We build machine-tending and handling cells, rent them to machine shops and repair them ourselves. For these cells we need a floor-standing six-axis industrial robot arm; its controller stands in a separate cabinet and isn't part of this request.

1. Volume: 300 arms a year. Price aim: 12,000 euros an arm, without the controller.
2. Payload 10 kg. Reach 1.67 m, from the first axis to the wrist centre. The load's centre of gravity lies up to 100 mm in front of the tool face and 80 mm off its axis.
3. The arm turns at least 150° to each side about its base. The first three axes reach at least 125°/s, the wrist axes 150°/s.
4. It returns to a taught position within ±0.2 mm.
5. Grippers fit ISO 9409-1-50-4-M6. Compressed air from a 6 mm hose must be available high on the arm, without a loose hose from the floor.
6. Our floor plates are 420 mm square, with four M16 anchors on a 330 mm square. From the centre, with x to the rear and y to the right when facing forward, two 12 mm locating pins stand at (165, -130) and (-165, 130) mm. Connections may overhang at the rear.
7. Mass at most 250 kg. It is lifted in one piece by a hoist whose hook reaches 2.7 m.
8. Workshop air of 5 to 40 °C with oil mist. Drives, connectors and closed compartments: IP54.
9. Electrical supply: 220 V, 3 kW.
10. Without power the arm holds its full load in any pose. After a two-week shutdown it resumes without being referenced again.
11. Our fitters must be able to change any motor with the arm on its floor plate.

---

**What the load asks at full stretch**

The worst static case is the arm straight out and level. The load's centre can then lie 1.74 m from the shoulder axis: 98 N × 1.74 m = 171 N m. The links add more. With estimated masses, (25 kg × 0.37 m + 25 × 0.75 + 12 × 1.2 + 3.5 × 1.55) × 9.81 = 470 N m. The shoulder, J2, must therefore hold about 640 N m.

At the wrist, the load's lever from the J5 axis is √(210² + 80²) = 225 mm, which gives 22 N m. The wrist's own weight adds 1 to 2 N m.

**One cheek, and the elbow drive at the elbow**

The reach divides into a shoulder offset of 150 mm, an upper arm of 745 mm and a forearm of 760 mm set 135 mm above the elbow axis: 150 + 745 + √(760² + 135²) = 1,667 mm.

A parallel linkage could keep the elbow's motor and reducer on the turret. They weigh about 14.5 kg, so this would save 14.5 × 9.81 × 0.745 = 106 N m at J2. It would also add a long rod and more bearings to maintain. J2 carries the load without it, so the drive stays at the elbow.

The turret has one cheek. The J2 motor goes in from one side, and the reducer and upper arm bolt to the other. A fork would support the arm on both sides but enclose it. The reducer's own main bearings take the overhang instead; their tilting moment has to be checked against the maker's limit.

**Iron below, aluminium above**

Base and turret don't load J2 or J3, so they are iron: grey for the base, ductile for the turret with its cheek. The upper arm, elbow housing, forearm and wrist body are A356-T6. Iron at the same 7 to 8 mm walls would weigh about 2.7 times as much. Only 20 kg more at the elbow costs J2 another 146 N m, which is all its margin.

All these pieces are sand cast. Cores form the cable ways, and at 300 a year a pattern suits the price aim better than a die. Each casting needs draft, and stock on its machined seats. At the forearm's narrowest neck, about 90 by 86 mm, roughly 100 N m gives only 3 N/mm². Casting and stiffness set the 7 mm wall there, not strength.

**Drives, axis by axis**

J1 carries no gravity torque. The stretched arm's inertia is about 100 kg m², so reaching 150°/s in 0.3 s takes 870 N m; the drive peaks at 2,450.

J2 needs 640 N m and is rated at 784, the reducer's limit. J3 needs about 180 and has 412. J4 needs about 24 with the wrist bent square, and has 76. J5 needs about 24 and has 31. J6 needs 98 N × 0.08 m = 8 N m and has 16.

J1 to J3 use cycloidal reducers and the wrist uses strain wave units. J1 and J2 share one 2 kW motor type, and J5 and J6 one 200 W type, which keeps the spares stock short. Every motor has a spring brake. J2's holds 16 × 121 = 1,936 N m, three times the need.

**Cables through the middle of J1**

A motor on the J1 axis would be simpler, but the cables would have to wrap round the outside. The reducer is hollow instead, with a fixed steel tube of 52 mm bore through it. The motor stands beside it and drives through a 25:80 spur pair, 117.6:1 in all.

The pair has 0.2 mm of backlash. At the wrist this becomes 0.2 / 80 / 36.75 × 1,667 = 0.11 mm, so the motor's pilot is held within 0.03 mm of its place.

The trunk has 1.1 m in which to twist by 170°, or 155°/m, against the cable's 180°/m. At J2 and J3 the conduit ends in swivels on the axes. The wrist leads lie in a loose coil inside the forearm.

**A short wrist**

A J6 motor in line behind the tool flange is direct. In front of the J5 axis, its 100 mm length would push the load outward: the lever grows to 320 mm and the load alone asks 31.4 N m, more than J5's rating. Set across that axis, it would need a wider wrist and leads that bend with J5.

Both wrist motors therefore lie across the forearm. One belt drives J5. The other drives a cross shaft on the J5 axis, and a mitre pair turns the corner to J6. In return, 120° of J5 rolls the flange by 120 / 50 = 2.4°, which the controller must cancel.

The wrist's far side runs in a 60 × 78 × 10 bearing. Its aluminium seat is 0.04 mm tight, because it opens by about 0.03 mm when 40 K warmer.

**Catching an overrun**

J1 and J2 have steel stop blocks with rubber sleeves. At peak torque the drive pushes with 2,450 / 0.21 = 11.7 kN on J1 and 1,960 / 0.126 = 15.6 kN on J2. Each block is let 16 mm into its casting, so the pocket takes the sideways force and the screws only keep the block from tipping. A blow at full speed is harder and has to be tested. J3 has two buffers. J4 to J6 have no stops; the controller limits them.

**Assembly and service**

The turret, with the J1 reducer under it, is lowered onto the base and screwed from below. The cable tube follows from below, and its lip seal from above. Then come the J1 motor, J2 reducer, upper arm, J2 motor, elbow, forearm and wrist. The harnesses go in finished, and split clamps close round them. Dowels let each link go on one way only.

J1 is filled with grease from below through a port on the connector plate, with the top plug out as a vent. Two lithium cells in a box on the base keep the encoders' turn counts; they and their holders are still to be drawn.

Laser-cut flat plates close most openings. They need no dies and serve the price aim.

**Check against the brief**

1. Price: not costed; the parts must be priced against the 12,000 euros before release. Sand castings, flat plates, shared motors and stock belts serve it.
2. Payload and reach: met; 1,667 mm, and every axis holds the offset load within its rating. J2 has the least reserve of the main axes, 640 of 784 N m.
3. Turning and speed: met; ±170°, 140°/s or more on J1 to J3 and 175°/s or more at the wrist, each axis alone. Under the 3 kW cap, J1 and J2 together can stay below 125°/s; the buyer must say whether they need it at once.
4. Repeatability: to be tested. J1's spur pair alone allows 0.11 mm, and no joint has an encoder on its output.
5. Tool face: met; four M6 on a 50 mm circle, a 31.5 mm recess and a 63 mm rim. Air: met, at an outlet for 6 mm hose on top of the elbow, fed from the base.
6. Floor plate: met in size; the foot is 368 mm square, with its anchors on 330 mm and both pin holes in place. These have only the general tolerance, so a closer position must be set for both pins to enter.
7. Mass: met on estimate and to be weighed. The links add up to about 207 kg, which the specification states. Lifting: met; in its folded transport pose the arm hangs from three eyes under a hook at 2.4 m, and one M10 eye alone may carry 230 kg upright.
8. IP54: to be tested. Without gaskets, oil mist would creep in under the upper arm's two caps and its hatch, so each lies on 1 mm of rubber. The turret is open above and drains through two holes. The J4 guard's screws run along its joint with the elbow and can't squeeze a seal there, so a 3 mm strip of soft foam is pressed into the 2 mm gap. Whether the conduit's swivels are tight enough has to be tested. Running at 5 and at 40 °C is also to be tested.
9. Supply: 220 V met; 3 kW kept by a cap in the controller, and to be tested. The motor ratings add up to 6.3 kW, and swinging and raising the stretched arm at once takes 870 × 2.62 + 640 × 2.44 = 3,840 W. The controller therefore caps the draw, losses included, at 3 kW, and is set so before the first run. If 65% of the draw reaches the joints, such a move runs at 3,000 × 0.65 / 3,840 = 51% of full speed. Raising the arm alone at 125°/s takes 640 × 2.18 / 0.65 = 2,146 W, which the cap allows.
10. Holding: met by the brakes; besides J2's, J3's holds 1,452 N m, J4's 130, J5's 162 and J6's 81. Shutdown: met on calculation, once the cells are in; under 1 mA for 336 h is at most 0.34 Ah, well inside an AA lithium cell's 2 Ah or more.
11. Motor changes: missed at J2 and J3; the others are to be tried on the first arm. Each motor is withdrawn along its axis. Except at J1, the links beyond it must be propped first, because the brake leaves with the motor. A loose prop can slip, so J2 and J3 need adjustable struts that bolt to both links. Their seats, lengths and screws still have to be worked out for 640 and 180 N m. Before the motor of J4, J5 or J6, the gripper comes off.

Three weak spots remain. The wrist leads could twist by 170 / 0.95 = 179°/m if the coil took none of it, and only the controller limits J4, so a stop for it has to be worked out. A new J4 belt means drawing back the wrist leads, which pass through its loop. J1's output screws and cable tube are reached only from below, so that work needs the hoist. Nobody may reach under the hanging arm: it must first be bolted to an open stand on the floor plate, less than 2.7 − 2.4 − 0.06 = 0.24 m high, so that the hoist can still raise the turret 0.06 m, clear of the base. The slings stay taut there, because without the output screws nothing holds the turret to the base. The stand's frame and bolts still have to be worked out for the 207 kg arm; until then this work can't be done.

The struts, the stand, J4's stop and the lithium cells with their holders aren't in the model that follows yet, and hold up its release.

design.py (build123d, millimetres) builds the pieces and their assembly, and ends with product, the parts list, where each made piece names the folder of its shop programs. Its other words: bodies: what moves as one, the first standing still; joins: how the copies of a body hold; joints: a tree, each at 0 in the pose drawn; couples: gears, screws, belts and cables; cables: drawn only; order: each copy with the way it comes from, and how far; show: about six seconds of the product at work; stands: false if it is held, hung or bolted down; mounted: what a wall, door or bench holds; yearly: how many are made in a year; spec: the ratings, loads, sizes and flows of such a product; drives: what moves each axis; tools: tool points with their payload; tolerances: datums, sizes and fits that matter, by piece. Part 1 of 5:

FILE: design.py
"""Six-axis handling robot: 10 kg payload, 1.67 m reach to the wrist centre. The arm points along -x."""

import math
from collections import namedtuple
from functools import cache

from build123d import *


# ---------------------------------------------------------------- axes
J2_X, J2_Z = -150, 500
UPPER_ARM, ELBOW_OFFSET, FOREARM, HAND = 745, 135, 760, 110
J2_ANGLE, J3_ANGLE, J5_ANGLE = 3, -1, -46
# The robot is lifted only in this pose, from the zero marks. Its centre of mass then lies at (82, 16, 387), between the three eyes,
# and their slings run straight past the arm to a hook above it.
TRANSPORT_POSE, HOOK_HEIGHT = {"J1": 0, "J2": 80, "J3": -72, "J4": 90, "J5": 0, "J6": 0}, 2400

# Each link's pieces are placed in its frame.
FLOOR = Location()  # base and turret: on J1, at the floor
ARM = Pos(J2_X, 0, J2_Z) * Rot(0, J2_ANGLE, 0)  # upper arm: on J2
ELBOW = ARM * Pos(0, 0, UPPER_ARM) * Rot(0, J3_ANGLE, 0) * Pos(0, 0, ELBOW_OFFSET)  # elbow and forearm: on J4, above J3
WRIST = ELBOW * Pos(-FOREARM, 0, 0) * Rot(0, J5_ANGLE, 0)  # wrist: where J4, J5 and J6 meet

# ---------------------------------------------------------------- shop standards
DRAFT, STOCK, LEAD_IN, BREAK = 1.5, 2, 0.5, 0.3  # the last is taken off a cut edge
SEAL_LEAD, LIP_LEAD = (1.5, 30), (4, 20)  # where a seal enters a bore: length and angle; where a lip meets a shaft (DIN 3760): off the diameter, and angle
FIT, LARGE_FIT, PRESS, SEAT_PRESS, WARM_PRESS = 0.03, 0.08, 0.01, 0.02, 0.04  # off a spigot, off a large reducer's, on a journal (k6), off a seat (N7, P7)
PIN_PRESS, PIN_SHOULDER = 0.015, 1  # a dowel that is pressed into a link's H7 hole: on its shank, and by how much its head is larger
THIN_SHEET, SHEET, PLATE, THICK_PLATE, GASKET, TERMINAL = 1.9, 3.04, 4.76, 6.35, 1, 1
PITCH = {3: 0.5, 4: 0.7, 5: 0.8, 6: 1, 8: 1.25, 10: 1.5, 12: 1.75, 16: 2, 32: 1.5}
CLEARANCE = {3: 3.4, 4: 4.5, 5: 5.5, 6: 6.6, 8: 9, 10: 11, 16: 18}
CAP, BUTTON = "ISO4762", "ISO7380"
HEAD = {CAP: {3: 5.5, 4: 7, 5: 8.5, 6: 10, 8: 13, 10: 16, 12: 18, 16: 24}, BUTTON: {3: 5.7, 4: 7.6, 5: 9.5, 6: 10.5}}
KEY = {12: (4, 1.5, 1.8), 14: (5, 2, 2.3), 22: (6, 2.5, 2.8)}  # DIN 6885 by shaft: width, height over the shaft, depth in the hub
GLAND_D, AIR_D, GREASE_D, GREASE_PITCH, GREASE_WAY = 32, 10, 8, 1, 5  # threads of the fittings, and the passage behind a grease plug
ZERO_PIN, ZERO_MARK = 6, 3  # an axis is at zero when a pin passes both its holes (J1 to J3), or when its two marks are in line (J4 to J6)
CORD, GROOVE_WIDTH, GROOVE_DEPTH = 2.5, 3.4, 2  # O-rings, squeezed by a fifth; flat gaskets are drawn as cut, before their screws squeeze them

# ---------------------------------------------------------------- catalogue units, inside sizes
Cycloidal = namedtuple("Cycloidal", "ratio flange thick spigot back nose output length bore case_circle case_count case_d hub_circle hub_count hub_d")
J1_GEAR = Cycloidal(36.75, 250, 22, 200, 22, 44, 176, 50, 84, 230, 12, 10, 130, 10, 10)  # hollow, 100C class
J2_GEAR = Cycloidal(121, 189, 18, 160, 34, 28, 134, 38, 44, 174, 16, 8, 100, 12, 10)  # 80N class
J3_GEAR = Cycloidal(121, 159, 14, 134, 30, 22, 112, 30, 44, 147, 16, 6, 80, 12, 8)  # 42N class
WAVE_RATIO = {"J4": 50, "J5": 100, "J6": 50}
J4_RING, J4_CORE, J4_LENGTH, J4_CORE_LENGTH, J4_RING_CIRCLE, J4_CORE_CIRCLE, J4_PILOT, J4_SHAFT, J4_BORE = 142, 106, 34, 23, 132, 94, 80, 52, 36  # size 32
J5_FLANGE, J5_BODY, J5_OUTPUT, J5_BACK, J5_LENGTH, J5_CASE_CIRCLE, J5_HUB_CIRCLE = 79, 63, 50, 58, 37, 71, 30  # size 17, high-torque type
J6_FLANGE, J6_BODY, J6_OUTPUT, J6_BOSS, J6_CASE_CIRCLE, J6_HUB_CIRCLE = 76, 58, 40, 44, 68, 23  # size 17
WAVE_FLANGE, WAVE_SHAFT = 8, 12
Servo = namedtuple("Servo", "frame flange spigot spigot_length circle shaft shaft_length collar")
LARGE, SMALL = Servo(130, 14, 110, 5, 145, 22, 55, 8), Servo(60, 8, 50, 3, 70, 14, 30, 4)
J2_MOTOR_LENGTH, J3_MOTOR_LENGTH, J4_MOTOR_LENGTH, WRIST_MOTOR_LENGTH = 197, 185, 139, 100
POWER_SOCKET, SIGNAL_SOCKET = (78, 10, 62), (52, 20, 20)  # mouth from the axis, offset, distance from the motor's end
POWER_ELBOW, SIGNAL_ELBOW = (22, 48), (76, 50)  # the plugs' legs: outward, then across
SUPPORT_BEARING, CENTRE_BEARING, SHAFT_BEARING = (60, 78, 10), (70, 90, 10), (12, 28, 8)  # 6812, 6814, 6001
CENTRE_FLOAT = 1.5  # room above the 6814, for a stack that scatters by 0.7
WAVE_SPRING, SPRING_FREE, SPRING_ROOM, SPRING_BITE = (21, 27, 0.4), 2.9, 2, 0.1  # 67 N at its fitted height, 37 to 97 N over the stack's scatter of 0.4
TUBE_SEAL, FLANGE_SEAL, SHAFT_SEAL = (60, 72, 8), (45, 58, 7), (15, 24, 7)
CONDUIT_D, HOLDER_FLANGE, HOLDER_THICK, HOLDER_LENGTH, HOLDER_CIRCLE, PLUG_WAY = 28, 72, 5, 26, 62, 52  # the arm harness's plugs pass PLUG_WAY
SWIVEL_BODY, SWIVEL_NECK, SWIVEL_COLLAR = (48, 15), 35, (41, 4, 9)  # diameter and height; the collar by diameter, from and to
CLAMP_SIZE, CLAMP_HOLES, PILLAR, LEAD_CLAMP = (44, 100, 16), 88, 60, 14  # the trunk's two clamps, and the length of the wrist leads' two

# ---------------------------------------------------------------- stops
STOP_FOOT, STOP_TOOTH, STOP_SLEEVE = (36, 84, 20), (16, 21), (42, 40, 20)  # J1 and J2: along the radius, round the axis, high
STOP_CORNER, STOP_SUNK, STOP_HOLES, STOP_PLAY = 8, 16, 62, 0.2  # the foot is let into its casting, which takes the blow
BUFFER_D, BUFFER_LENGTH, BUFFER_THREAD, BUFFER_STUD = 24, 23, 16, 24  # J3
J1_RANGE, J2_RANGE, J3_RANGE, OVERRUN = (-170, 170), (-150, 80), (-72, 95), 1.5  # the stops meet that far beyond the range

# ---------------------------------------------------------------- base
FOOT, FOOT_HEIGHT, FOOT_CORNER, ANCHOR_SQUARE = 368, 27, 18, 330
DRUM, DRUM_TOP, BASE_WALL = 378, 164, 8
DECK_TOP, DECK, DECK_D, SEAT_D = 118, 18, 272, 186
TUNNEL_END, TUNNEL_WIDTH, TUNNEL_TOP, TUNNEL_RIM = 316, 204, 141, 16
BATTERY_X, BATTERY_SIZE, BATTERY_HEIGHT, BATTERY_WALL, BATTERY_FLOOR, BATTERY_PORT_Y = 281, (68, 184), 72, 5, 6, 72
BOARD_SIZE, BOARD_CORNER, BOARD_HOLES, BOARD_THICK, BOARD_LIFT, BOARD_PLUG_Y = (44, 120), 2, (36, 112), 1.6, 30, 46
CELL_X, CELL_Y, HOLDER_PEGS = 9.5, 10, ((6, -2.7), (-6, -49.3))  # Keystone 2460 holders for AA cells
SOCKET_YS, SOCKET_Z = (8, 64), TUNNEL_TOP / 2
SOCKET_WINDOW, SOCKET_HOLES, SOCKET_HEIGHT, HOOD_LOCKS = (35, 82), (32, 103), 29, 103  # screw-locked heavy-duty housings of size 16B
STOP_RADIUS, TUNNEL_FLAT, ROOF_BOSS, J1_ZERO_AT = 210, 190, (236, 84, 105), (202, 62)  # the boss by its end, half width and underside
LOCATING_AT, DRAIN_R, DRAIN_SLOT, DRAIN_Y = (165, 130), 48.5, (34, 47, 6.5, 10), -72  # J1's grease passes a slot (from, to, wide, deep)
TUBE_D, TUBE_BORE, TUBE_FLANGE, TUBE_TOP, TUBE_CIRCLE = 60, 52, 84, 262, 73
TUBE_PILOT, TUBE_SHANK, TUBE_TRACK = 62, 60.3, 22  # the seal's track, at the top, is the thinnest land, so it passes the base's bore untouched

# ---------------------------------------------------------------- turret
RIM, RIM_BOTTOM, RIM_EDGE, RIM_TOP, ZONE_CIRCLE = 452, 168, 186, 197, 416
RIM_PLAIN = (30, 90, 180)  # the rim has no hole at the eye, under the ear and over the dog
TUB, TUB_WALL, TUB_KNEE, TUB_TOP, TUB_TOP_D, TUB_LEAN = 380, 7, 250, 360, 330, -27
FLAT_Y, FLAT_BOTTOM, FAR_WALL_TOP = -135, 240, 262
ACCESS_AT, ACCESS_SIZE, ACCESS_HOLES, ACCESS_WINDOW, ACCESS_Y = (-42, 298), (136, 110), (102, 80), (80, 60), -140
CHEEK_R, CHEEK_NEAR, CHEEK_FAR, DISH_R, J2_MOTOR_Y = 134, -12, 78, 112, 22
HAT_D, HAT_RING_TOP, HAT_CEILING, HAT_TOP, HAT_BOSS_TOP = 256, 197, 231, 241, 254
FEED_RIB, VENT_BOSS_D = 24, 20  # on the hat
MODULE, CENTRE_TEETH, PINION_TEETH, GEAR_WIDTH, GEAR_Z, BACKLASH = 2, 80, 25, 20, 202, 0.1
J1_MOTOR_ANGLE, J1_MOTOR_Z, J1_BOSS_D, J1_CENTRES = 40, 272, 130, MODULE * (CENTRE_TEETH + PINION_TEETH) / 2
J1_MOTOR_X, J1_MOTOR_Y = (J1_CENTRES * f(math.radians(J1_MOTOR_ANGLE)) for f in (math.cos, math.sin))
LEDGE_Z, EYE_AT, BRACKET_X, BRACKET_Y, BRACKET_SIZE, BRACKET_HOLE_X = 362, (68, -112), 118, -58, (34, 84, 112), 22
JUNCTION_YS, JUNCTION_Z, JUNCTION_SIZES, JUNCTION_HOLES = (-67, -31), 419, ((40, 46), (28, 50)), 32  # power, then signals
JUNCTION_LENGTH, JUNCTION_WALL, JUNCTION_PLUG = 28, 3, 24
COUPLING_AT, COUPLING_SIZE = (-89, 384), (20, 24)
HARNESS_AT, HARNESS_SIZE, EYE_SHANK = (-69, 376), (76, 104), 17
HOLDER_AT, EYE_SPOT, EYE_BOSS = (-23, 360), 44, 30  # the spot face clears the turning ring as well as its collar
RIM_EYE_AT, RIM_EYE_Z = (216, 27), RIM_EDGE  # radius and angle; its ring turns 3.5 clear of the drum, and its sling passes between the two arms
EAR_EYE_AT, EAR_EYE_Z, EAR_THICK, EAR_WIDTH, EAR_RIB = (15, 248), 252, 19, 36, 8  # outside the upper arm, and high enough to swing over the battery box
TUB_DRAIN_ANGLES, TUB_DRAIN_D, DOG_BOTTOM = (45, 105), 8, 147
SHELF = [(2, -234, -110, 400, 314), (-32, -218, -115, 371, 315), (-76, -206, -121, 354, 317), (-126, -195, -127, 346, 319)]  # y, front, back, top, underside
SCOOP_AT, SCOOP_D, CROWN_HOLE_Y = (-186, 399), 52, 42
SHELF_HOLLOW = [(14, -176, -132, 372), (-32, -174, -130, 352), (-76, -156, -132, 340)]  # cored from below: y, front, back, top
ZERO_BLOCK, ZERO_GAP_R, J2_ZERO_AT, ZERO_BLOCK_NEAR, J2_STOP_AT = (-56, 12), 154, (-8, 143), 52, (126, 262)  # the stop by radius and angle from J2

# ---------------------------------------------------------------- upper arm
ARM_NEAR, ARM_FAR, ARM_WALL, ARM_EDGE = 112, 190, 8, 14
SHOULDER_R, ELBOW_R, ARM_FRONT, ARM_BACK = 116, 95, -102, 27
J2_HUB_Y, HUB_WALL, HUB_RIM = CHEEK_FAR + J2_GEAR.length, 16, 11
ARM_MIDDLE, HUB_WINDOW, HUB_WINDOW_Y, HUB_WINDOW_X = (ARM_FRONT + ARM_BACK) / 2, (56, 38), 159, -18  # from each hub's hollow into the arm
CLAMP_RING, LUG_Y = 18, CHEEK_FAR + 6  # width of the steel rings under the output screws, and the end of the J2 lugs
POCKETS, POCKET_DEPTH = [(-63, 535, 42, 52, 18), (-9, 535, 42, 52, 18), (-61, 598, 48, 56, 9), (-5, 584, 38, 28, 9)], 20  # x, z, width, height, corner
HATCH_Z, HATCH_SIZE, HATCH_WINDOW, HATCH_HOLES = 420, (80, 86), (50, 56, 10), (66, 72)  # on the far side
ARM_CLAMP_SIZE, ARM_CLAMP_HOLES = (46, 16, 47), 34  # across, along and into the arm
CORE_HOLE_Z, CORE_HOLE_D = 458, 12
J3_BUFFERS_AT, J3_ZERO_AT = ((117, 225), (95, 290)), (108, 242)  # radius and angle from J3

# ---------------------------------------------------------------- elbow housing
DISC_R, DISC_NEAR, DISC_FAR, RECESS_R, J3_MOTOR_Y, J3_WALL = 102, -70, 62, 93, -5, 21
J3_HUB_Y = DISC_FAR + J3_GEAR.length
BARREL_D, BARREL_FRONT, BARREL_END, J4_SEAT_X, J4_WALL = 154, -206, -176, -179, 13
HOUSING_HALF, HOUSING_TOP, HOUSING_BOTTOM, HOUSING_END, HOUSING_EDGE, HOUSING_WALL = 60, 57, -52, 92, 20, 7
PAD_X, PAD_SIZE, PAD_Z, PAD_WINDOW, PAD_HOLES = -124, (100, 108), 77, (60, 64), (80, 88)
SIDE_Y, GLAND_AT, GLAND_Y, AIR_AT, TIE_AT, REAR_BOSS_END = -64, (-122, -86), -46, (60, -24), (97, -68), 107
INLET_AT, INLET_PAD, HOOD_TOP, ELBOW_CLAMP_X, ELBOW_EARTH_AT, J3_FACE = (-76, 64, 14), (117, 47), 96, 57, (56, -26, -20), 165
REAR_SIZE, REAR_HOLES, REAR_THICK = (118, 106), (92, 80), 10
J4_MOTOR_X, J4_CENTRES, J4_BRACKET, J4_BRACKET_END, J4_DRIVE_HEIGHT, GUARD_DEPTH = -111, 121, 19, -166, 92, 40
SLEEVE_D, SLEEVE_BORE, SLEEVE_FLANGE, SLEEVE_CIRCLE, SLEEVE_LENGTH = 34, 28, 72, 62, 100

# ---------------------------------------------------------------- forearm and wrist
FORE_SEAT_X = J4_SEAT_X - J4_LENGTH
FORE_FLANGE_D, FORE_FLANGE_FRONT, FORE_CHAMFER, FORE_PILOT = 152, -233, 3, 5
NECK = [(-231, 57, 57, 2), (-246, 54, 54, 2.1), (-285, 48, 48, 2.5), (-335, 45, 43, 3), (-365, 51, 44, 3), (-395, 60, 46, 3)]  # x, half width, half height, fullness
OVAL_R, OVAL_REAR, FORE_HALF, FORK_HALF, CROTCH, FORE_WALL, NECK_RIB = 52, -416, 74, 44, -672, 7, 16
OVAL_X, OVAL_LENGTH = (OVAL_REAR - FOREARM) / 2, FOREARM + OVAL_REAR + 2 * OVAL_R
BAY_R, BAY_Y, WINDOW_X, WINDOW_SIZE = 42, 54, -500, (200, 64)
COVER_HEIGHT, COVER_FLANGE, COVER_WALL, COVER_SCREW_R, COVER_SCREW_XS = 20, 6, 4, 47, (-730, -669, -585, -501, -417)
J5_CENTRES, J6_CENTRES, MOTOR_PLATE, MOTOR_PLATE_SLOTS = 200, 282.5, (68, 82), (24, 73)
BELT_PITCH, BELT_WIDTH, BELT_BACK, MOTOR_TEETH, WRIST_TEETH, J4_TEETH = 5, 9, 1.14, 24, 30, 48  # HTD 5M
TOOTH_SPACE, TOOTH_DEPTH, PULLEY_FACE, PULLEY_HUB, PULLEY_FLANGE, PULLEY_END = 3.3, 2.1, 11.5, 26, 43, 30.5
WRIST_HALF, WRIST_HEIGHT, WRIST_FRONT, WRIST_TAIL = 42, 94, -59, 41
NOSE_D, NOSE_END, J5_HUB_Y, J5_WALL, J6_SEAT_X, J6_HUB_X, J6_DEPTH = 80, -90, -34, 8, -52, -82, 44
TRUNNION_SPIGOT, TRUNNION_CIRCLE, TRUNNION_INNER, TRUNNION_OUTER = 41, 51, 31, 63
TRUNNION_FIT = 0.02  # off its spigot, which places one of the mitre gears
MITRE_MODULE, MITRE_TEETH, MITRE_FACE, MITRE_BACK, MITRE_FRONT, SHIM = 1.5, 24, 7.5, 30, 13, 1
FLANGE_D, FLANGE_PILOT, FLANGE_CIRCLE, FLANGE_THICK, FLANGE_SKIRT = 63, 31.5, 50, 19, 4  # ISO 9409-1-50-4-M6


# ---------------------------------------------------------------- places and hole patterns
WAYS = {"+X": (1, 0, 0), "-X": (-1, 0, 0), "+Y": (0, 1, 0), "-Y": (0, -1, 0), "+Z": (0, 0, 1), "-Z": (0, 0, -1)}
# Each hole runs along -z of its place. kind: plain, tapped, tapped through, reamed; fine: a fine pitch; mouth: a 90 degree countersink's diameter
Holes = namedtuple("Holes", "places d depth kind fine mouth", defaults=[None, None])
Screws = namedtuple("Screws", "standard d length grip places")  # places: under the heads
# place: on the output's face, looking out of the reducer, its x along the radius; link: the piece that it is pressed into, if not the reducer
Dowel = namedtuple("Dowel", "d length place link", defaults=[None])


def facing(way, x=0, y=0, z=0):
    """A place whose z points that way."""
    return Plane((x, y, z), x_dir=(0, 1, 0) if way[1] == "X" else (1, 0, 0), z_dir=WAYS[way]).location


def polar(radius, angle):
    return radius * math.cos(math.radians(angle)), radius * math.sin(math.radians(angle))


def spots(place, points):
    return [place * Pos(x, y) for x, y in points]


def ring(place, circle, count, start=0):
    return spots(place, [polar(circle / 2, start + 360 * k / count) for k in range(count)])


def corners(place, width, height):
    return spots(place, [(i * width / 2, j * height / 2) for i, j in ((1, 1), (-1, 1), (-1, -1), (1, -1))])


def behind(place, distance):
    """The place on the other face of a wall, looking the other way."""
    return place * Pos(0, 0, -distance) * Rot(180, 0, 0)


def passing(screws, mount=FLOOR, depth=None):
    """Clearance holes for the screws, in a piece that sits at mount."""
    return Holes([mount.inverse() * p for p in screws.places], CLEARANCE[screws.d], depth or screws.grip + 1, "plain")


def tapped(screws, mount=FLOOR, through=None):
    """Tapped holes for the screws: blind, or through a wall of that thickness."""
    places = [mount.inverse() * p * Pos(0, 0, -screws.grip) for p in screws.places]
    blind = math.ceil(screws.length - screws.grip + 1.5 * PITCH[screws.d])
    return Holes(places, screws.d, through or blind, "tapped through" if through else "tapped")


def dowel_head(dowel):
    return dowel.d + PIN_SHOULDER if dowel.link else dowel.d


def pinned(dowel, mount=FLOOR):
    """The dowel's blind hole in the reducer: H7 for its head where the link carries it, else tight on its shank."""
    return Holes([mount.inverse() * dowel.place], dowel_head(dowel) if dowel.link else dowel.d - PRESS, dowel.length / 2, "reamed")


def clocked(dowel, mount=FLOOR):
    """The dowel's hole in the link."""
    return Holes([mount.inverse() * behind(dowel.place, 0)], dowel.d, dowel.length / 2 + 0.5, "reamed")


def grease_ports(places, wall):
    """Threads for taper plugs, each with a narrower passage through the wall."""
    return [Holes(places, GREASE_D, 9.5, "tapped", GREASE_PITCH), Holes(places, GREASE_WAY, wall, "plain")]


def zero_mark(x, y, z):
    return Holes([Pos(x, y, z)], ZERO_MARK, 2.5, "plain")


def pitch(holes):
    return holes.fine or PITCH[holes.d]


def pilot(holes):
    """Diameter and depth of the hole that is drilled first."""
    if holes.kind.startswith("tapped"):
        return math.ceil(10 * (holes.d - pitch(holes)) - 0.5) / 10, holes.depth + 2 * pitch(holes)
    return (holes.d - 0.2, holes.depth + 0.5) if holes.kind == "reamed" else (holes.d, holes.depth)


def threads(*patterns):
    return [{"male": False, "d": h.d, "pitch": pitch(h), "from": xyz(p), "to": xyz(p * Pos(0, 0, -h.depth))}
            for h in patterns if h.kind.startswith("tapped") for p in h.places]


def xyz(place):
    return [round(v, 3) for v in place.position]


J1_SEAT = facing("-Z", z=RIM_BOTTOM)
J2_SEAT = facing("+Y", J2_X, CHEEK_FAR, J2_Z)
J3_SEAT = facing("+Y", 0, DISC_FAR, -ELBOW_OFFSET)
J4_SEAT = facing("-X", J4_SEAT_X)
J5_SEAT = facing("-Y", -FOREARM, -BAY_Y)
J6_SEAT = facing("-X", J6_SEAT_X)
J2_HUB, J3_HUB = facing("+Y", 0, J2_HUB_Y), facing("+Y", 0, J3_HUB_Y, UPPER_ARM)
J5_HUB, J6_HUB = facing("-Y", 0, J5_HUB_Y), facing("-X", J6_HUB_X)
J1_MOTOR = facing("-Z", J1_MOTOR_X, J1_MOTOR_Y, J1_MOTOR_Z) * Rot(0, 0, -J1_MOTOR_ANGLE)
J2_MOTOR = facing("+Y", J2_X, J2_MOTOR_Y, J2_Z)
J3_MOTOR = facing("+Y", 0, J3_MOTOR_Y, -ELBOW_OFFSET)
J4_MOTOR = facing("-X", J4_MOTOR_X, -J4_CENTRES)
J5_MOTOR = facing("-Y", J5_CENTRES - FOREARM, -BAY_Y)
J6_MOTOR = facing("+Y", J6_CENTRES - FOREARM, BAY_Y)
TRUNNION = facing("+Y")
CROSS_SHAFT = TRUNNION * Rot(0, 0, 180 / MITRE_TEETH)  # with a tooth in its mate's gap
TUBE_SEAT = Pos(0, 0, DECK_TOP - DECK)
CENTRE_GEAR = Pos(0, 0, GEAR_Z) * Rot(0, 0, J1_MOTOR_ANGLE)
CONNECTOR_FACE = facing("+X", TUNNEL_END, 0, TUNNEL_TOP / 2)
BATTERY_PAD, BATTERY_SEAT = Pos(BATTERY_X, 0, TUNNEL_TOP), Pos(BATTERY_X, 0, TUNNEL_TOP + GASKET)
BATTERY_RIM, BATTERY_LID, BOARD_SEAT = (BATTERY_SEAT * Pos(0, 0, z) for z in (BATTERY_HEIGHT, BATTERY_HEIGHT + GASKET, BOARD_LIFT))
ACCESS_FACE = facing("-Y", ACCESS_AT[0], ACCESS_Y, ACCESS_AT[1])
BRACKET_SEAT = Pos(BRACKET_X, BRACKET_Y, LEDGE_Z)
SHOULDER_CAP, ELBOW_CAP = facing("+Y", 0, ARM_FAR), facing("+Y", 0, ARM_FAR, UPPER_ARM)
PAD_FACE = Pos(PAD_X, 0, PAD_Z)
REAR_FACE = facing("+X", HOUSING_END, 0, (HOUSING_TOP + HOUSING_BOTTOM) / 2)
J4_GUARD = J4_MOTOR * Pos(0, 0, J4_BRACKET)
COVER_SEATS = [facing("-Y", OVAL_X, -FORE_HALF), facing("+Y", OVAL_X, FORE_HALF)]
SOCKETS = [facing("+X", TUNNEL_END + GASKET + PLATE, y, SOCKET_Z) for y in SOCKET_YS]
ELBOW_SOCKET = facing("+Y", *INLET_AT) * Rot(0, 0, 90)
JUNCTIONS = [facing("-X", BRACKET_X - SHEET, y, JUNCTION_Z) for y in JUNCTION_YS]
AIR_COUPLING = facing("-X", BRACKET_X - SHEET, *COUPLING_AT)
EARTH_SEATS = [behind(TUBE_SEAT, 0) * Rot(0, 0, 18) * Pos(76, 0), BRACKET_SEAT * Pos(-BRACKET_HOLE_X, 0, SHEET) * Rot(0, 0, 180),
               J2_HUB * Pos(-8, 18, HUB_WALL), facing("+X", *ELBOW_EARTH_AT) * Rot(0, 0, 90)]  # under the deck, on the ledge, in the shoulder, in the elbow
HARNESS_SEAT = facing("-Y", HARNESS_AT[0], J2_MOTOR_Y - STOCK, HARNESS_AT[1])
HATCH_SEAT = facing("+Y", ARM_MIDDLE, ARM_FAR, HATCH_Z)
HATCH_PLATE = HATCH_SEAT * Pos(0, 0, GASKET)  # the hatch's inner face, which carries the clamp
ARM_GRIP = Pos(ARM_MIDDLE, HUB_WINDOW_Y, HATCH_Z)  # where the arm's clamp holds the harness
HOLDERS = [facing("+Y", HOLDER_AT[0], J2_MOTOR_Y - STOCK, HOLDER_AT[1]), SHOULDER_CAP * Pos(0, 0, GASKET + PLATE), ELBOW_CAP * Pos(0, 0, GASKET + PLATE)]
BASE_CLAMP = facing("-X", TUNNEL_END + GASKET - PILLAR, sum(SOCKET_YS) / 2, SOCKET_Z)
TURRET_CLAMP = Pos(0, 0, J1_MOTOR_Z)  # its posts stand between the cheek and the J1 motor, open from above to drill, tap and gauge
PILLARS = ring(BASE_CLAMP * Pos(0, 0, -PILLAR), CLAMP_HOLES, 2, 90)
ELBOW_CLAMP, FORE_CLAMP = facing("+X", ELBOW_CLAMP_X), facing("-Y", OVAL_REAR, -BAY_Y)
J1_STOP = Pos(STOP_RADIUS, 0, TUNNEL_TOP)
J2_STOP = J2_SEAT * Rot(0, 0, -J2_STOP_AT[1]) * Pos(J2_STOP_AT[0], 0)
J3_BUFFERS = spots(facing("-Y", 0, ARM_NEAR - 12, UPPER_ARM), [polar(*at) for at in J3_BUFFERS_AT])
EYE_BOLTS = [Pos(*EYE_AT, LEDGE_Z), Pos(*polar(*RIM_EYE_AT), RIM_EYE_Z) * Rot(0, 0, RIM_EYE_AT[1]), Pos(*EAR_EYE_AT, EAR_EYE_Z) * Rot(0, 0, 90)]
GLAND = facing("-Y", GLAND_AT[0], GLAND_Y, GLAND_AT[1])
AIR_OUTLET = Pos(*AIR_AT, HOUSING_TOP + 6)
AIR_INLET, DRAIN_PORT = (facing("+X", TUNNEL_END + GASKET + PLATE, y, SOCKET_Z) for y in (-40, DRAIN_Y))
# J1 is drained and filled from below, by its hose, with the plug on top out as the vent, so that the hose's drag puts no pressure on the seals.
# Grease goes into J2 and J3 on the motor's side and leaves on the output's.
J1_VENT, J1_HOSE = Pos(*polar(80, -130), HAT_BOSS_TOP), behind(TUBE_SEAT, 0) * Pos(DRAIN_R, 0)
J2_INLET, J3_INLET = facing("-Y", J2_X, J2_MOTOR_Y, J2_Z - 74), facing("-Z", 0, DISC_FAR - J3_GEAR.back - 5, -ELBOW_OFFSET - DISC_R - 0.5)
HUB_OUTLETS = [hub * Pos(0, 0, HUB_WALL) for hub in (J2_HUB, J3_HUB)]
MITRE_PORTS = [facing(way, -24, 0, side * (WRIST_HEIGHT / 2 - 0.3)) for way, side in (("+Z", 1), ("-Z", -1))]


def case_screws(gear, seat, length):
    return Screws(CAP, gear.case_d, length, gear.thick, ring(seat * Pos(0, 0, gear.thick), gear.case_circle, gear.case_count, 180 / gear.case_count))


def hub_screws(gear, hub, wall, length):
    return Screws(CAP, gear.hub_d, length, wall, ring(hub * Pos(0, 0, wall), gear.hub_circle, gear.hub_count))


def hub_dowel(gear, hub):
    return Dowel(gear.hub_d - 2, 2 * gear.hub_d, hub * Rot(0, 0, 180 / gear.hub_count) * Pos(gear.hub_circle / 2, 0))


def motor_screws(motor):
    return Screws(CAP, 8, 25, LARGE.flange, ring(behind(motor, LARGE.flange), LARGE.circle, 4, 45))


def stop_screws(stop):
    return Screws(CAP, 10, 25, STOP_FOOT[2] - 10.5, ring(stop * Pos(0, 0, STOP_FOOT[2] - 10.5 - STOP_SUNK), STOP_HOLES, 2, 90))


def clamp_screws(clamp):
    return Screws(CAP, 5, 25, CLAMP_SIZE[2], ring(clamp * Pos(0, 0, CLAMP_SIZE[2]), CLAMP_HOLES, 2, 90))


def holder_screws(*holders):
    return Screws(CAP, 4, 10, HOLDER_THICK, [p for holder in holders for p in ring(holder * Pos(0, 0, HOLDER_THICK), HOLDER_CIRCLE, 4, 45)])


def end_screw(d, length, grip, place):
    return Screws(BUTTON, d, length, grip, [place])


COVER_POINTS = [(x - OVAL_X, side * COVER_SCREW_R) for x in COVER_SCREW_XS for side in (1, -1)]
COVER_POINTS += [(side * (OVAL_LENGTH / 2 - OVAL_R + COVER_SCREW_R), 0) for side in (1, -1)]
WASHER_TOP = PULLEY_END + THIN_SHEET
ANCHOR_SCREWS = Screws(CAP, 16, FOOT_HEIGHT, FOOT_HEIGHT, corners(Pos(0, 0, FOOT_HEIGHT), ANCHOR_SQUARE, ANCHOR_SQUARE))  # drawn down to the floor
CONNECTOR_SCREWS = Screws(BUTTON, 5, 16, PLATE + GASKET, spots(CONNECTOR_FACE * Pos(0, 0, PLATE + GASKET), [(y, z) for y in (-92, 0, 92) for z in (-62, 62)]))
SOCKET_SCREWS = Screws(BUTTON, 4, 8, 4, [p for s in SOCKETS for p in corners(s * Pos(0, 0, 4), *SOCKET_HOLES)])
BATTERY_SCREWS = Screws(CAP, 5, 16, BATTERY_FLOOR + GASKET, corners(BATTERY_SEAT * Pos(0, 0, BATTERY_FLOOR), 26, 144))
LID_SCREWS = Screws(BUTTON, 4, 12, SHEET + GASKET, corners(BATTERY_LID * Pos(0, 0, SHEET), BATTERY_SIZE[0] - 18, BATTERY_SIZE[1] - 18))
BOARD_SCREWS = Screws(BUTTON, 3, 8, BOARD_THICK, corners(BOARD_SEAT * Pos(0, 0, BOARD_THICK), *BOARD_HOLES))
TUBE_SCREWS = Screws(CAP, 5, 16, 6, ring(behind(TUBE_SEAT, 6), TUBE_CIRCLE, 4, 45))
BASE_EARTH_SCREW, TURRET_EARTH_SCREW, ARM_EARTH_SCREW, ELBOW_EARTH_SCREW = (
    Screws(CAP, 6, length, TERMINAL + sheet, [seat * Pos(0, 0, TERMINAL)]) for seat, length, sheet in zip(EARTH_SEATS, (10, 12, 10, 10), (0, SHEET, 0, 0)))
J1_HUB_SCREWS = hub_screws(J1_GEAR, facing("-Z", z=DECK_TOP), DECK, 35)
J1_CASE_SCREWS = case_screws(J1_GEAR, J1_SEAT, 35)
CENTRE_SCREWS = Screws(CAP, 6, 30, GEAR_WIDTH, ring(CENTRE_GEAR * Pos(0, 0, GEAR_WIDTH), 104, 6))
PINION_SCREW = end_screw(6, 16, PLATE + 0.5, J1_MOTOR * Pos(0, 0, LARGE.shaft_length + 0.5 + PLATE))
J1_STOP_SCREWS, J2_STOP_SCREWS = stop_screws(J1_STOP), stop_screws(J2_STOP)
BASE_CLAMP_SCREWS, TURRET_CLAMP_SCREWS = clamp_screws(BASE_CLAMP), clamp_screws(TURRET_CLAMP)
TURRET_HOLDER_SCREWS, ARM_HOLDER_SCREWS = holder_screws(HOLDERS[0]), holder_screws(*HOLDERS[1:])
ACCESS_SCREWS = Screws(BUTTON, 5, 12, SHEET, corners(ACCESS_FACE * Pos(0, 0, SHEET), *ACCESS_HOLES))
BRACKET_SCREWS = Screws(CAP, 6, 12, SHEET, spots(BRACKET_SEAT * Pos(-BRACKET_HOLE_X, 0, SHEET), [(0, 34), (0, -34)]))
HARNESS_SCREWS = Screws(BUTTON, 5, 16, PLATE, spots(HARNESS_SEAT * Pos(0, 0, PLATE), [(-22, 26), (2, 42)]))
JUNCTION_SCREWS = Screws(BUTTON, 4, 10, SHEET, [p for j in JUNCTIONS for p in ring(behind(j, SHEET), JUNCTION_HOLES, 2, 90)] + [behind(AIR_COUPLING, SHEET)])
J1_MOTOR_SCREWS, J2_MOTOR_SCREWS, J3_MOTOR_SCREWS = motor_screws(J1_MOTOR), motor_screws(J2_MOTOR), motor_screws(J3_MOTOR)
J2_CASE_SCREWS, J3_CASE_SCREWS = case_screws(J2_GEAR, J2_SEAT, 30), case_screws(J3_GEAR, J3_SEAT, 25)
J2_HUB_SCREWS, J3_HUB_SCREWS = hub_screws(J2_GEAR, J2_HUB, HUB_WALL + PLATE, 40), hub_screws(J3_GEAR, J3_HUB, HUB_WALL + PLATE, 35)
INPUT_LENGTH = 74
J2_INPUT_SCREW, J3_INPUT_SCREW = (Screws(CAP, 6, 40, LARGE.collar + INPUT_LENGTH - LARGE.shaft_length, [m * Pos(0, 0, LARGE.collar + INPUT_LENGTH)])
                                  for m in (J2_MOTOR, J3_MOTOR))
SHOULDER_CAP_SCREWS = Screws(BUTTON, 4, 12, PLATE + GASKET, ring(SHOULDER_CAP * Pos(0, 0, PLATE + GASKET), 2 * SHOULDER_R - 2 * HUB_RIM - 6, 6))
ELBOW_CAP_SCREWS = Screws(BUTTON, 4, 12, PLATE + GASKET, ring(ELBOW_CAP * Pos(0, 0, PLATE + GASKET), 2 * ELBOW_R - 2 * HUB_RIM - 6, 6))
HATCH_SCREWS = Screws(BUTTON, 4, 12, PLATE + GASKET, corners(HATCH_PLATE * Pos(0, 0, PLATE), *HATCH_HOLES))
ARM_CLAMP_SCREWS = Screws(BUTTON, 4, 12, PLATE, ring(HATCH_PLATE * Pos(0, 0, PLATE), ARM_CLAMP_HOLES, 2))
ELBOW_SOCKET_SCREWS = Screws(BUTTON, 4, 12, 4, corners(ELBOW_SOCKET * Pos(0, 0, 4), *SOCKET_HOLES))
HOOD_SCREWS = Screws(CAP, 4, 16, 6, ring(ELBOW_SOCKET * Pos(0, 0, SOCKET_HEIGHT + 6), HOOD_LOCKS, 2, 90))
ELBOW_CLAMP_SCREWS = Screws(BUTTON, 4, 16, HOUSING_WALL, ring(facing("+Y", ELBOW_CLAMP_X, HOUSING_HALF), 14, 2, 90))
FORE_CLAMP_SCREWS = Screws(CAP, 4, 12, 5, ring(FORE_CLAMP * Pos(0, 0, 5), MOTOR_PLATE_SLOTS[1], 2, 90))
PAD_SCREWS = Screws(BUTTON, 5, 16, THICK_PLATE + GASKET, corners(PAD_FACE * Pos(0, 0, THICK_PLATE + GASKET), *PAD_HOLES))
REAR_SCREWS = Screws(CAP, 5, 16, 5 + GASKET, corners(REAR_FACE * Pos(0, 0, 5 + GASKET), *REAR_HOLES))
J4_CORE_SCREWS = Screws(CAP, 5, 30, J4_CORE_LENGTH - 6, ring(J4_SEAT * Pos(0, 0, J4_CORE_LENGTH - 6), J4_CORE_CIRCLE, 12, 15))
J4_RING_SCREWS = Screws(CAP, 5, 30, FORE_SEAT_X - FORE_FLANGE_FRONT, ring(facing("-X", FORE_FLANGE_FRONT), J4_RING_CIRCLE, 12, 15))
SLEEVE_SEAT = J4_SEAT * Pos(0, 0, J4_LENGTH - 2)
SLEEVE_SCREWS = Screws(BUTTON, 4, 10, 4, ring(SLEEVE_SEAT * Pos(0, 0, 4), SLEEVE_CIRCLE, 4))
J4_PULLEY = facing("+X", J4_MOTOR_X - PULLEY_END)
J4_PULLEY_SCREWS = Screws(CAP, 4, 16, PULLEY_FACE - 2, ring(J4_PULLEY * Pos(0, 0, PULLEY_FACE), (J4_SHAFT + J4_BORE) / 2, 6))
J4_FOOT_SCREWS = Screws(CAP, 5, 20, 10, spots(facing("-Y", J4_MOTOR_X, SIDE_Y - 10), [(x, z) for x in (8, 22) for z in (38, -38)]))
J4_TRAY_FLOOR = 9
J4_MOTOR_SCREWS = Screws(CAP, 5, 25, SMALL.flange + J4_TRAY_FLOOR, ring(behind(J4_MOTOR, SMALL.flange), SMALL.circle, 4, 45))  # tightened from outside, with the belt taut
GUARD_SCREWS = Screws(CAP, 4, 40, GUARD_DEPTH - 8, spots(J4_GUARD * Pos(0, 0, GUARD_DEPTH - 8), [(x, z) for x in (-38, 48) for z in (39.5, -39.5)]))
J4_PULLEY_SCREW, J5_PULLEY_SCREW, J6_PULLEY_SCREW = (end_screw(5, 12, WASHER_TOP - SMALL.shaft_length, m * Pos(0, 0, WASHER_TOP)) for m in (J4_MOTOR, J5_MOTOR, J6_MOTOR))
J5_INPUT_SCREW = end_screw(5, 12, WASHER_TOP - SMALL.shaft_length, J5_SEAT * Pos(0, 0, WASHER_TOP))
CROSS_PULLEY_SCREW = end_screw(5, 12, WASHER_TOP - SMALL.shaft_length, CROSS_SHAFT * Pos(0, 0, BAY_Y + WASHER_TOP))
MITRES = [CROSS_SHAFT, facing("-X")]
CROSS_MITRE_SCREW, J6_MITRE_SCREW = (end_screw(5, 12, THIN_SHEET + 0.5, m * behind(Pos(0, 0, MITRE_FRONT), THIN_SHEET)) for m in MITRES)
WRIST_MOTOR_SCREWS = Screws(CAP, 5, 10, SHEET, [p for m in (J5_MOTOR, J6_MOTOR) for p in ring(m * Pos(0, 0, SHEET), SMALL.circle, 4, 45)])
MOTOR_PLATE_SCREWS = Screws(CAP, 4, 12, SHEET, [p for m in (J5_MOTOR, J6_MOTOR) for p in corners(m * Pos(0, 0, SHEET), *MOTOR_PLATE_SLOTS)])
COVER_SCREWS = Screws(CAP, 4, 12, COVER_FLANGE - 3 + GASKET, [p for s in COVER_SEATS for p in spots(s * Pos(0, 0, COVER_FLANGE - 3 + GASKET), COVER_POINTS)])
J5_CASE_SCREWS = Screws(CAP, 4, 16, WAVE_FLANGE, ring(J5_SEAT * Pos(0, 0, WAVE_FLANGE), J5_CASE_CIRCLE, 8, 22.5))
J5_HUB_SCREWS = Screws(CAP, 5, 16, J5_WALL, ring(behind(J5_HUB, J5_WALL), J5_HUB_CIRCLE, 8, 22.5))
TRUNNION_SCREWS = Screws(CAP, 4, 30, TRUNNION_OUTER - WRIST_HALF, ring(TRUNNION * Pos(0, 0, TRUNNION_OUTER), TRUNNION_CIRCLE, 6, 30))
NOSE_SCREWS = Screws(CAP, 4, 40, 32, ring(J6_SEAT * Pos(0, 0, 32), J6_CASE_CIRCLE, 6, 30))
J6_HUB_SCREWS = Screws(CAP, 4, 25, 17, ring(J6_HUB * Pos(0, 0, 17), J6_HUB_CIRCLE, 6))
J1_DOWEL, J2_DOWEL, J3_DOWEL = hub_dowel(J1_GEAR, facing("-Z", z=DECK_TOP)), hub_dowel(J2_GEAR, J2_HUB), hub_dowel(J3_GEAR, J3_HUB)
J4_DOWEL = Dowel(5, 12, facing("-X", FORE_SEAT_X, J4_RING_CIRCLE / 2))
# The wrist's dowels are pressed up to their shoulders into the bare links, so that no press bears on the small units' bearings and flexsplines.
J5_DOWEL = Dowel(4, 8, behind(J5_HUB, 0) * Pos(19, 0), "Wrist body")
J6_DOWEL = Dowel(3, 8, J6_HUB * Rot(0, 0, 30) * Pos(15.5, 0), "Tool flange")


# ---------------------------------------------------------------- sketches and features
def rounded(*points):
    """A face through corners (x, y) or (x, y, radius)."""
    turns = []
    for before, corner, after in zip(points[-1:] + points[:-1], points, points[1:] + points[:1]):
        at, radius = Vector(*corner[:2]), corner[2] if len(corner) > 2 else 0
        back, on = (Vector(*before[:2]) - at).normalized(), (Vector(*after[:2]) - at).normalized()
        half = math.radians(back.get_angle(on)) / 2
        turns.append((at + back * (radius / math.tan(half)), at + (back + on).normalized() * (radius / math.sin(half) - radius), at + on * (radius / math.tan(half))))
    return closed(turns)

def wrapped(*circles):
    """A face inside a taut band led anticlockwise round circles (x, y, radius); a negative radius is a hollow."""
    normals = []
    for (x0, y0, r0), (x1, y1, r1) in zip(circles, circles[1:] + circles[:1]):
        normals.append(math.degrees(math.atan2(y1 - y0, x1 - x0) - math.acos((r0 - r1) / math.hypot(x1 - x0, y1 - y0))))
    turns = []
    for (x, y, r), start, end in zip(circles, normals[-1:] + normals[:-1], normals):
        sweep = (end - start) % 360 if r >= 0 else -((start - end) % 360)
        turns.append([Vector(x, y) + Vector(*polar(r, start + sweep * k / 2)) for k in range(3)])
    return closed(turns)


def closed(turns):
    """A face bounded by arcs (start, middle, end) and the straights between them."""
    edges = []
    for (start, middle, end), following in zip(turns, turns[1:] + turns[:1]):
        if (end - start).length > 1e-6:
            edges.append(Edge.make_three_point_arc(start, middle, end))
        if (following[0] - end).length > 1e-6:
            edges.append(Edge.make_line(end, following[0]))
    face = Face(Wire(edges))
    return face if face.normal_at().Z > 0 else -face


def oblong(width, height, radius=0, x=0, y=0):
    return rounded(*[(x + i * width / 2, y + j * height / 2, radius) for i, j in ((1, 1), (-1, 1), (-1, -1), (1, -1))])


def between(x0, x1, y0, y1, radius=0):
    return oblong(x1 - x0, y1 - y0, radius, (x0 + x1) / 2, (y0 + y1) / 2)


def disc(d, x=0, y=0):
    return Face(Wire.make_circle(d / 2, Plane((x, y, 0))))


def dog(first, last, inner, outer, reach=STOP_SLEEVE[1] / 2):
    """A lug between two radii; its flanks lie flat on a stop of that half width when this stands at the first or the last angle."""
    def arc(radius):
        aside = math.degrees(math.asin(reach / radius))
        return [Vector(*polar(radius, angle)) for angle in (first + aside, (first + last) / 2, last - aside)]

    return closed([arc(outer), arc(inner)[::-1]])


def pad(sketch, start, end, place=FLOOR, draft=0, edge=0, mode=Mode.ADD):
    """Extrudes the sketch along z of the place from start to end; it narrows by the draft, and its far edge is rounded."""
    with BuildPart() as feature:
        extrude(sketch, abs(end - start), taper=draft)
        if edge:
            fillet(feature.faces().sort_by(Axis.Z)[-1].edges(), edge)
    add(place * Pos(0, 0, start) * (feature.part if end > start else feature.part.mirror(Plane.XY)), mode=mode)


def lug(angles, radii, start, end, place, reach=STOP_SLEEVE[1] / 2):
    """A dog that narrows by the draft from start to end."""
    less = abs(end - start) * math.tan(math.radians(DRAFT))
    loft([place * Pos(0, 0, z) * dog(*angles, radii[0] + k, radii[1] - k, reach + k) for z, k in ((start, 0), (end, less))], ruled=True)


def cut(sketch, start, end, place=FLOOR, draft=0, edge=0):
    pad(sketch, start, end, place, draft, edge, Mode.SUBTRACT)


def parted(sketch, low, high, place=FLOOR, edge=0, mode=Mode.ADD):
    """A cast block that narrows both ways from the parting, which is z = 0 of the place."""
    with BuildPart() as feature:
        pad(sketch, 0, high, place, DRAFT, edge)
        pad(sketch, 0, low, place, DRAFT, edge)
    add(feature.part, mode=mode)


def revolved(points, place=FLOOR, mode=Mode.ADD):
    """Revolves a half section of corners (diameter, z) or (diameter, z, radius) about z of the place."""
    with BuildPart() as feature:
        revolve(Plane.XZ * rounded(*[(p[0] / 2, *p[1:]) for p in points]), Axis.Z)
    add(place * feature.part, mode=mode)


def steps(start, *lands, inside=False, chamfer=LEAD_IN):
    """A turned contour (diameter, z) through lands (diameter, where it ends), with a chamfer on each corner that stands out."""
    sign, points = -1 if inside else 1, []
    for k, (d, end) in enumerate(lands):
        free = [not 0 <= j < len(lands) or sign * (d - lands[j][0]) > 2 * chamfer for j in (k - 1, k + 1)]
        points += [(d - sign * 2 * chamfer, start), (d, start + chamfer)] if free[0] else [(d, start)]
        points += [(d, end - chamfer), (d - sign * 2 * chamfer, end)] if free[1] else [(d, end)]
        start = end
    return points


def turned(outside, inside=None, place=FLOOR, mode=Mode.ADD):
    revolved(outside + (inside[::-1] if inside else [(0, outside[-1][1]), (0, outside[0][1])]), place, mode)


def flared(d, length, angle):
    """The mouth of a lead-in to that diameter."""
    return d + 2 * length * math.tan(math.radians(angle))


def bored(place, *lands, lead=(LEAD_IN, 45)):
    """Bores lands (diameter, depth) in from the face at the place, with a lead-in (length, angle) at its mouth."""
    mouth = flared(lands[0][0], *lead)
    depth, points = lead[0], [(0, 4), (mouth, 4), (mouth, 0)]
    for d, deeper in lands:
        points, depth = points + [(d, -depth), (d, -deeper)], deeper
    revolved(points + [(0, -depth)], place, Mode.SUBTRACT)


def drilled(*patterns):
    drills = []
    for holes in patterns:
        core, depth = (holes.d, holes.depth) if holes.kind == "tapped through" else pilot(holes)
        core = holes.d if holes.kind == "reamed" else core
        neck = [(holes.d, -holes.depth), (core, -holes.depth)] if core < holes.d else []
        with BuildPart() as drill:
            revolved([(0, 0.1), (holes.d, 0.1), *neck, (core, -depth), (0, -depth - 0.3 * core)])
            if holes.mouth:
                revolved([(0, 3), (holes.mouth + 6, 3), (0, -holes.mouth / 2)])
        drills += [place * drill.part for place in holes.places]
    add(drills, mode=Mode.SUBTRACT)


def flowing(rows, wall=0):
    """A smooth solid along x through rows (x, half width, half height, fullness); 2 is an ellipse."""
    sections, lean = [], math.tan(math.radians(DRAFT))
    for x, half, high, power in rows:
        bulge = lambda v: math.copysign(abs(v) ** (2 / power), v) if abs(v) > 1e-9 else 0
        points = [Vector(x, (half - wall) * bulge(c), (high - wall) * bulge(s)) for c, s in (polar(1, 15 * k) for k in range(13))]
        upper = Edge.make_spline(points, [Vector(0, -lean, 1), Vector(0, -lean, -1)])
        sections.append(Wire([upper, upper.rotate(Axis.X, 180)]))
    return Solid.make_loft(sections)


ALONG_Y = facing("-Y")  # sketches show x and z; heights run toward the viewer


# ---------------------------------------------------------------- base
BATTERY_PORT = Holes([BATTERY_SEAT * Pos(0, BATTERY_PORT_Y, BATTERY_FLOOR + 1.5)], 10, 25, "plain")
LOCATING_HOLES = Holes(spots(facing("-Z"), [LOCATING_AT, [-v for v in LOCATING_AT]]), 12, 14, "reamed")  # for two pins in the floor plate
BASE_HOLES = [passing(J1_HUB_SCREWS), tapped(TUBE_SCREWS), tapped(CONNECTOR_SCREWS), tapped(BATTERY_SCREWS, through=16), passing(ANCHOR_SCREWS),
              tapped(BASE_EARTH_SCREW), tapped(J1_STOP_SCREWS, through=21), BATTERY_PORT, clocked(J1_DOWEL), LOCATING_HOLES,
              Holes([Pos(*J1_ZERO_AT, TUNNEL_TOP)], ZERO_PIN, 12, "reamed"), Holes([J1_HOSE], GREASE_D, 11, "tapped", GREASE_PITCH)]
ANCHOR_SPOT, BASE_PILOT = 28, 3


@cache
def base_outside():
    half = TUNNEL_WIDTH / 2 + 2
    with BuildPart() as body:
        pad(oblong(FOOT, FOOT, FOOT_CORNER), -STOCK, FOOT_HEIGHT + 1, draft=DRAFT, edge=3)
        pad(between(60, TUNNEL_END + 20, -half, half), -STOCK, TUNNEL_TOP + STOCK, draft=DRAFT, edge=2)
        cut(oblong(400, 400), STOCK, 30, CONNECTOR_FACE)
        for side in (1, -1):  # the mouth's upright corners are cast with a chamfer, which leaves them broken once it is faced
            cut(rounded((-LEAD_IN - 1, side), (5, side), (5, -side * (5 + LEAD_IN))), -5, TUNNEL_TOP + 10, Pos(TUNNEL_END, side * half, -STOCK) * Rot(side * DRAFT, 0, 0))
        revolved([(0, -STOCK), (DRUM, -STOCK), (DRUM - 7, DRUM_TOP, 3), (0, DRUM_TOP)])
        revolved([(0, DECK_TOP + BASE_PILOT + STOCK), (SEAT_D + 4, DECK_TOP + BASE_PILOT + STOCK), (SEAT_D + 20, DECK_TOP - 3), (DECK_D - 6, DECK_TOP - 3, 10),
                  (DRUM - 24, DRUM_TOP), (DRUM - 24, DRUM_TOP + 1), (0, DRUM_TOP + 1)], mode=Mode.SUBTRACT)
    return body.part


@cache
def base_room():
    """Under the deck and through the tunnel."""
    inside, under = DRUM - 2 * BASE_WALL, DECK_TOP - DECK
    with BuildPart() as room:
        tunnel = facing("+X", 0, 0, TUNNEL_TOP / 2)
        pad(oblong(TUNNEL_WIDTH - 2 * BASE_WALL - 4, TUNNEL_TOP - 2 * BASE_WALL - 4, 10, 0, -1), 120, TUNNEL_END - TUNNEL_RIM, tunnel)
        cut(disc(inside - 20), 0, DRUM_TOP)
        cut(between(120, ROOF_BOSS[0], -ROOF_BOSS[1], ROOF_BOSS[1], 6), TUNNEL_TOP, ROOF_BOSS[2], edge=4)  # leaves a boss under the stop
        revolved([(0, -30), (inside - 2, -30), (inside, -STOCK), (inside - 6, DRUM_TOP - 8, 4), (DECK_D + 2, under + 5, 15), (SEAT_D, under + 5),
                  (SEAT_D - 30, under - STOCK), (TUBE_D - 8, under - STOCK), (TUBE_D - 10, DRUM_TOP - 20), (0, DRUM_TOP - 20)])
        pad(oblong(TUNNEL_WIDTH - 2 * TUNNEL_RIM - 4, TUNNEL_TOP - 2 * TUNNEL_RIM - 4, 10), TUNNEL_END - 2 * TUNNEL_RIM, TUNNEL_END + 14, tunnel)
    return room.part


def drain_slot(inset=0):
    start, end, width, _ = DRAIN_SLOT
    return between(start + inset, end - inset, inset - width / 2, width / 2 - inset, width / 2 - inset)


def make_base():
    with BuildPart() as base:
        add(base_outside())
        add(base_room(), mode=Mode.SUBTRACT)
        cut(oblong(900, 900), 0, -10)
        cut(oblong(400, 400), 0, 20, CONNECTOR_FACE)
        cut(between(TUNNEL_FLAT, 400, -200, 200), TUNNEL_TOP, TUNNEL_TOP + 10)
        cut(oblong(*STOP_FOOT[:2], STOP_CORNER), 0, -STOP_SUNK, J1_STOP)
        cut(drain_slot(), DECK_TOP, DECK_TOP - DRAIN_SLOT[3])
        cut(disc(SEAT_D + 30), DECK_TOP + BASE_PILOT, DECK_TOP + 20)
        cut(disc(SEAT_D - 10), DECK_TOP - DECK, 50)
        bored(Pos(0, 0, DECK_TOP + BASE_PILOT), (J1_GEAR.output, BASE_PILOT))
        bored(behind(TUBE_SEAT, 0), (TUBE_PILOT, DECK + 1), lead=SEAL_LEAD)
        for place in ANCHOR_SCREWS.places:
            cut(disc(ANCHOR_SPOT), 0, 3, place)
        drilled(*BASE_HOLES)
    return base.part


# ---------------------------------------------------------------- turret
CHEEK = facing("-Y", J2_X, 0, J2_Z)  # sketches from J2
MOTOR_SEAT, SEAL_MOUTH, SEAL_DEPTH = 178, Pos(0, 0, HAT_BOSS_TOP), TUBE_SEAL[2] + 1  # the J1 lip seal goes in, and comes out, from above
HAT_BORES = [(CENTRE_BEARING[1], CENTRE_BEARING[2] + CENTRE_FLOAT), (TUBE_D + 4, HAT_BOSS_TOP - HAT_CEILING + 1)]
J2_ZERO, ZERO_SPOT = facing("-Y", J2_X + J2_ZERO_AT[0], ZERO_BLOCK_NEAR, J2_Z + J2_ZERO_AT[1]), 14
STOP_PAD = (-45, STOP_FOOT[0] / 2 + 9, STOP_FOOT[1] / 2 + 9)  # from and to along the radius, and half width
CLAMP_POSTS, POST_D = ring(TURRET_CLAMP, CLAMP_HOLES, 2, 90), 18
RIM_SINK = 8.5  # breaks the mouths of the rim's holes on the low side of the slope too
RIM_HOLES = Holes([Pos(*polar(ZONE_CIRCLE / 2, angle), RIM_EDGE + 6) for angle in range(0, 360, 30) if angle not in RIM_PLAIN], 6, 18, "tapped through", mouth=RIM_SINK)
TUB_DRAINS = Holes([Rot(0, 0, angle) * facing("+X", RIM / 2, 0, RIM_BOTTOM + TUB_WALL + TUB_DRAIN_D / 2 - 0.5) for angle in TUB_DRAIN_ANGLES], TUB_DRAIN_D, 45, "plain")
TURRET_HOLES = [tapped(J1_CASE_SCREWS), tapped(J1_MOTOR_SCREWS), tapped(J2_CASE_SCREWS), tapped(J2_MOTOR_SCREWS), tapped(ACCESS_SCREWS, through=16),
                tapped(BRACKET_SCREWS, through=16), tapped(J2_STOP_SCREWS), tapped(HARNESS_SCREWS, through=16), tapped(TURRET_EARTH_SCREW, through=16),
                tapped(TURRET_CLAMP_SCREWS), Holes(EYE_BOLTS, 10, EYE_SHANK + 3, "tapped through"), *grease_ports([J1_VENT, J2_INLET], 24), RIM_HOLES, TUB_DRAINS,
                Holes([Pos(*J1_ZERO_AT, RIM_EDGE + 6)], ZERO_PIN, 16, "reamed"), Holes([J2_ZERO], ZERO_PIN, CHEEK_FAR - ZERO_BLOCK_NEAR, "reamed", mouth=ZERO_SPOT),
                Holes([Pos(J2_X, CROWN_HOLE_Y, J2_Z + CHEEK_R)], 5, 12, "tapped through")]


def tub(wall, bottom, top):
    """The turret's drum, which leans forward above the knee and is flat on the near side; wall takes it in."""
    sections = []
    for z in (FLAT_BOTTOM - 30, TUB_KNEE, top):
        grow = max(z - TUB_KNEE, 0) / (TUB_TOP - TUB_KNEE)
        with BuildSketch(Plane.XY.offset(z)) as section:
            add(disc(TUB - 3 + (TUB_TOP_D - TUB) * grow - 2 * wall, TUB_LEAN * grow).rotate(Axis((TUB_LEAN * grow, 0, 0), (0, 0, 1)), -90))
            add(between(-300, 300, -300, FLAT_Y + wall), mode=Mode.SUBTRACT)
            fillet(section.vertices(), 30 - wall)
        sections.append(section.sketch)
    with BuildPart() as body:
        loft(sections, ruled=True)
        revolved([(0, bottom), (TUB - 2 * wall, bottom), (TUB - 2 * wall, FLAT_BOTTOM - 12 - wall, 14 - wall), (200, FLAT_BOTTOM + 8 - wall), (0, FLAT_BOTTOM + 8 - wall)])
    return body.part


def stop_pad():
    """Under the J2 stop. It runs into the reducer's boss, so that no thin sand stands between them.."""
    root, end, half = STOP_PAD
    return rounded((root, -half), (end, -half, 10), (end, half, 10), (root, half))
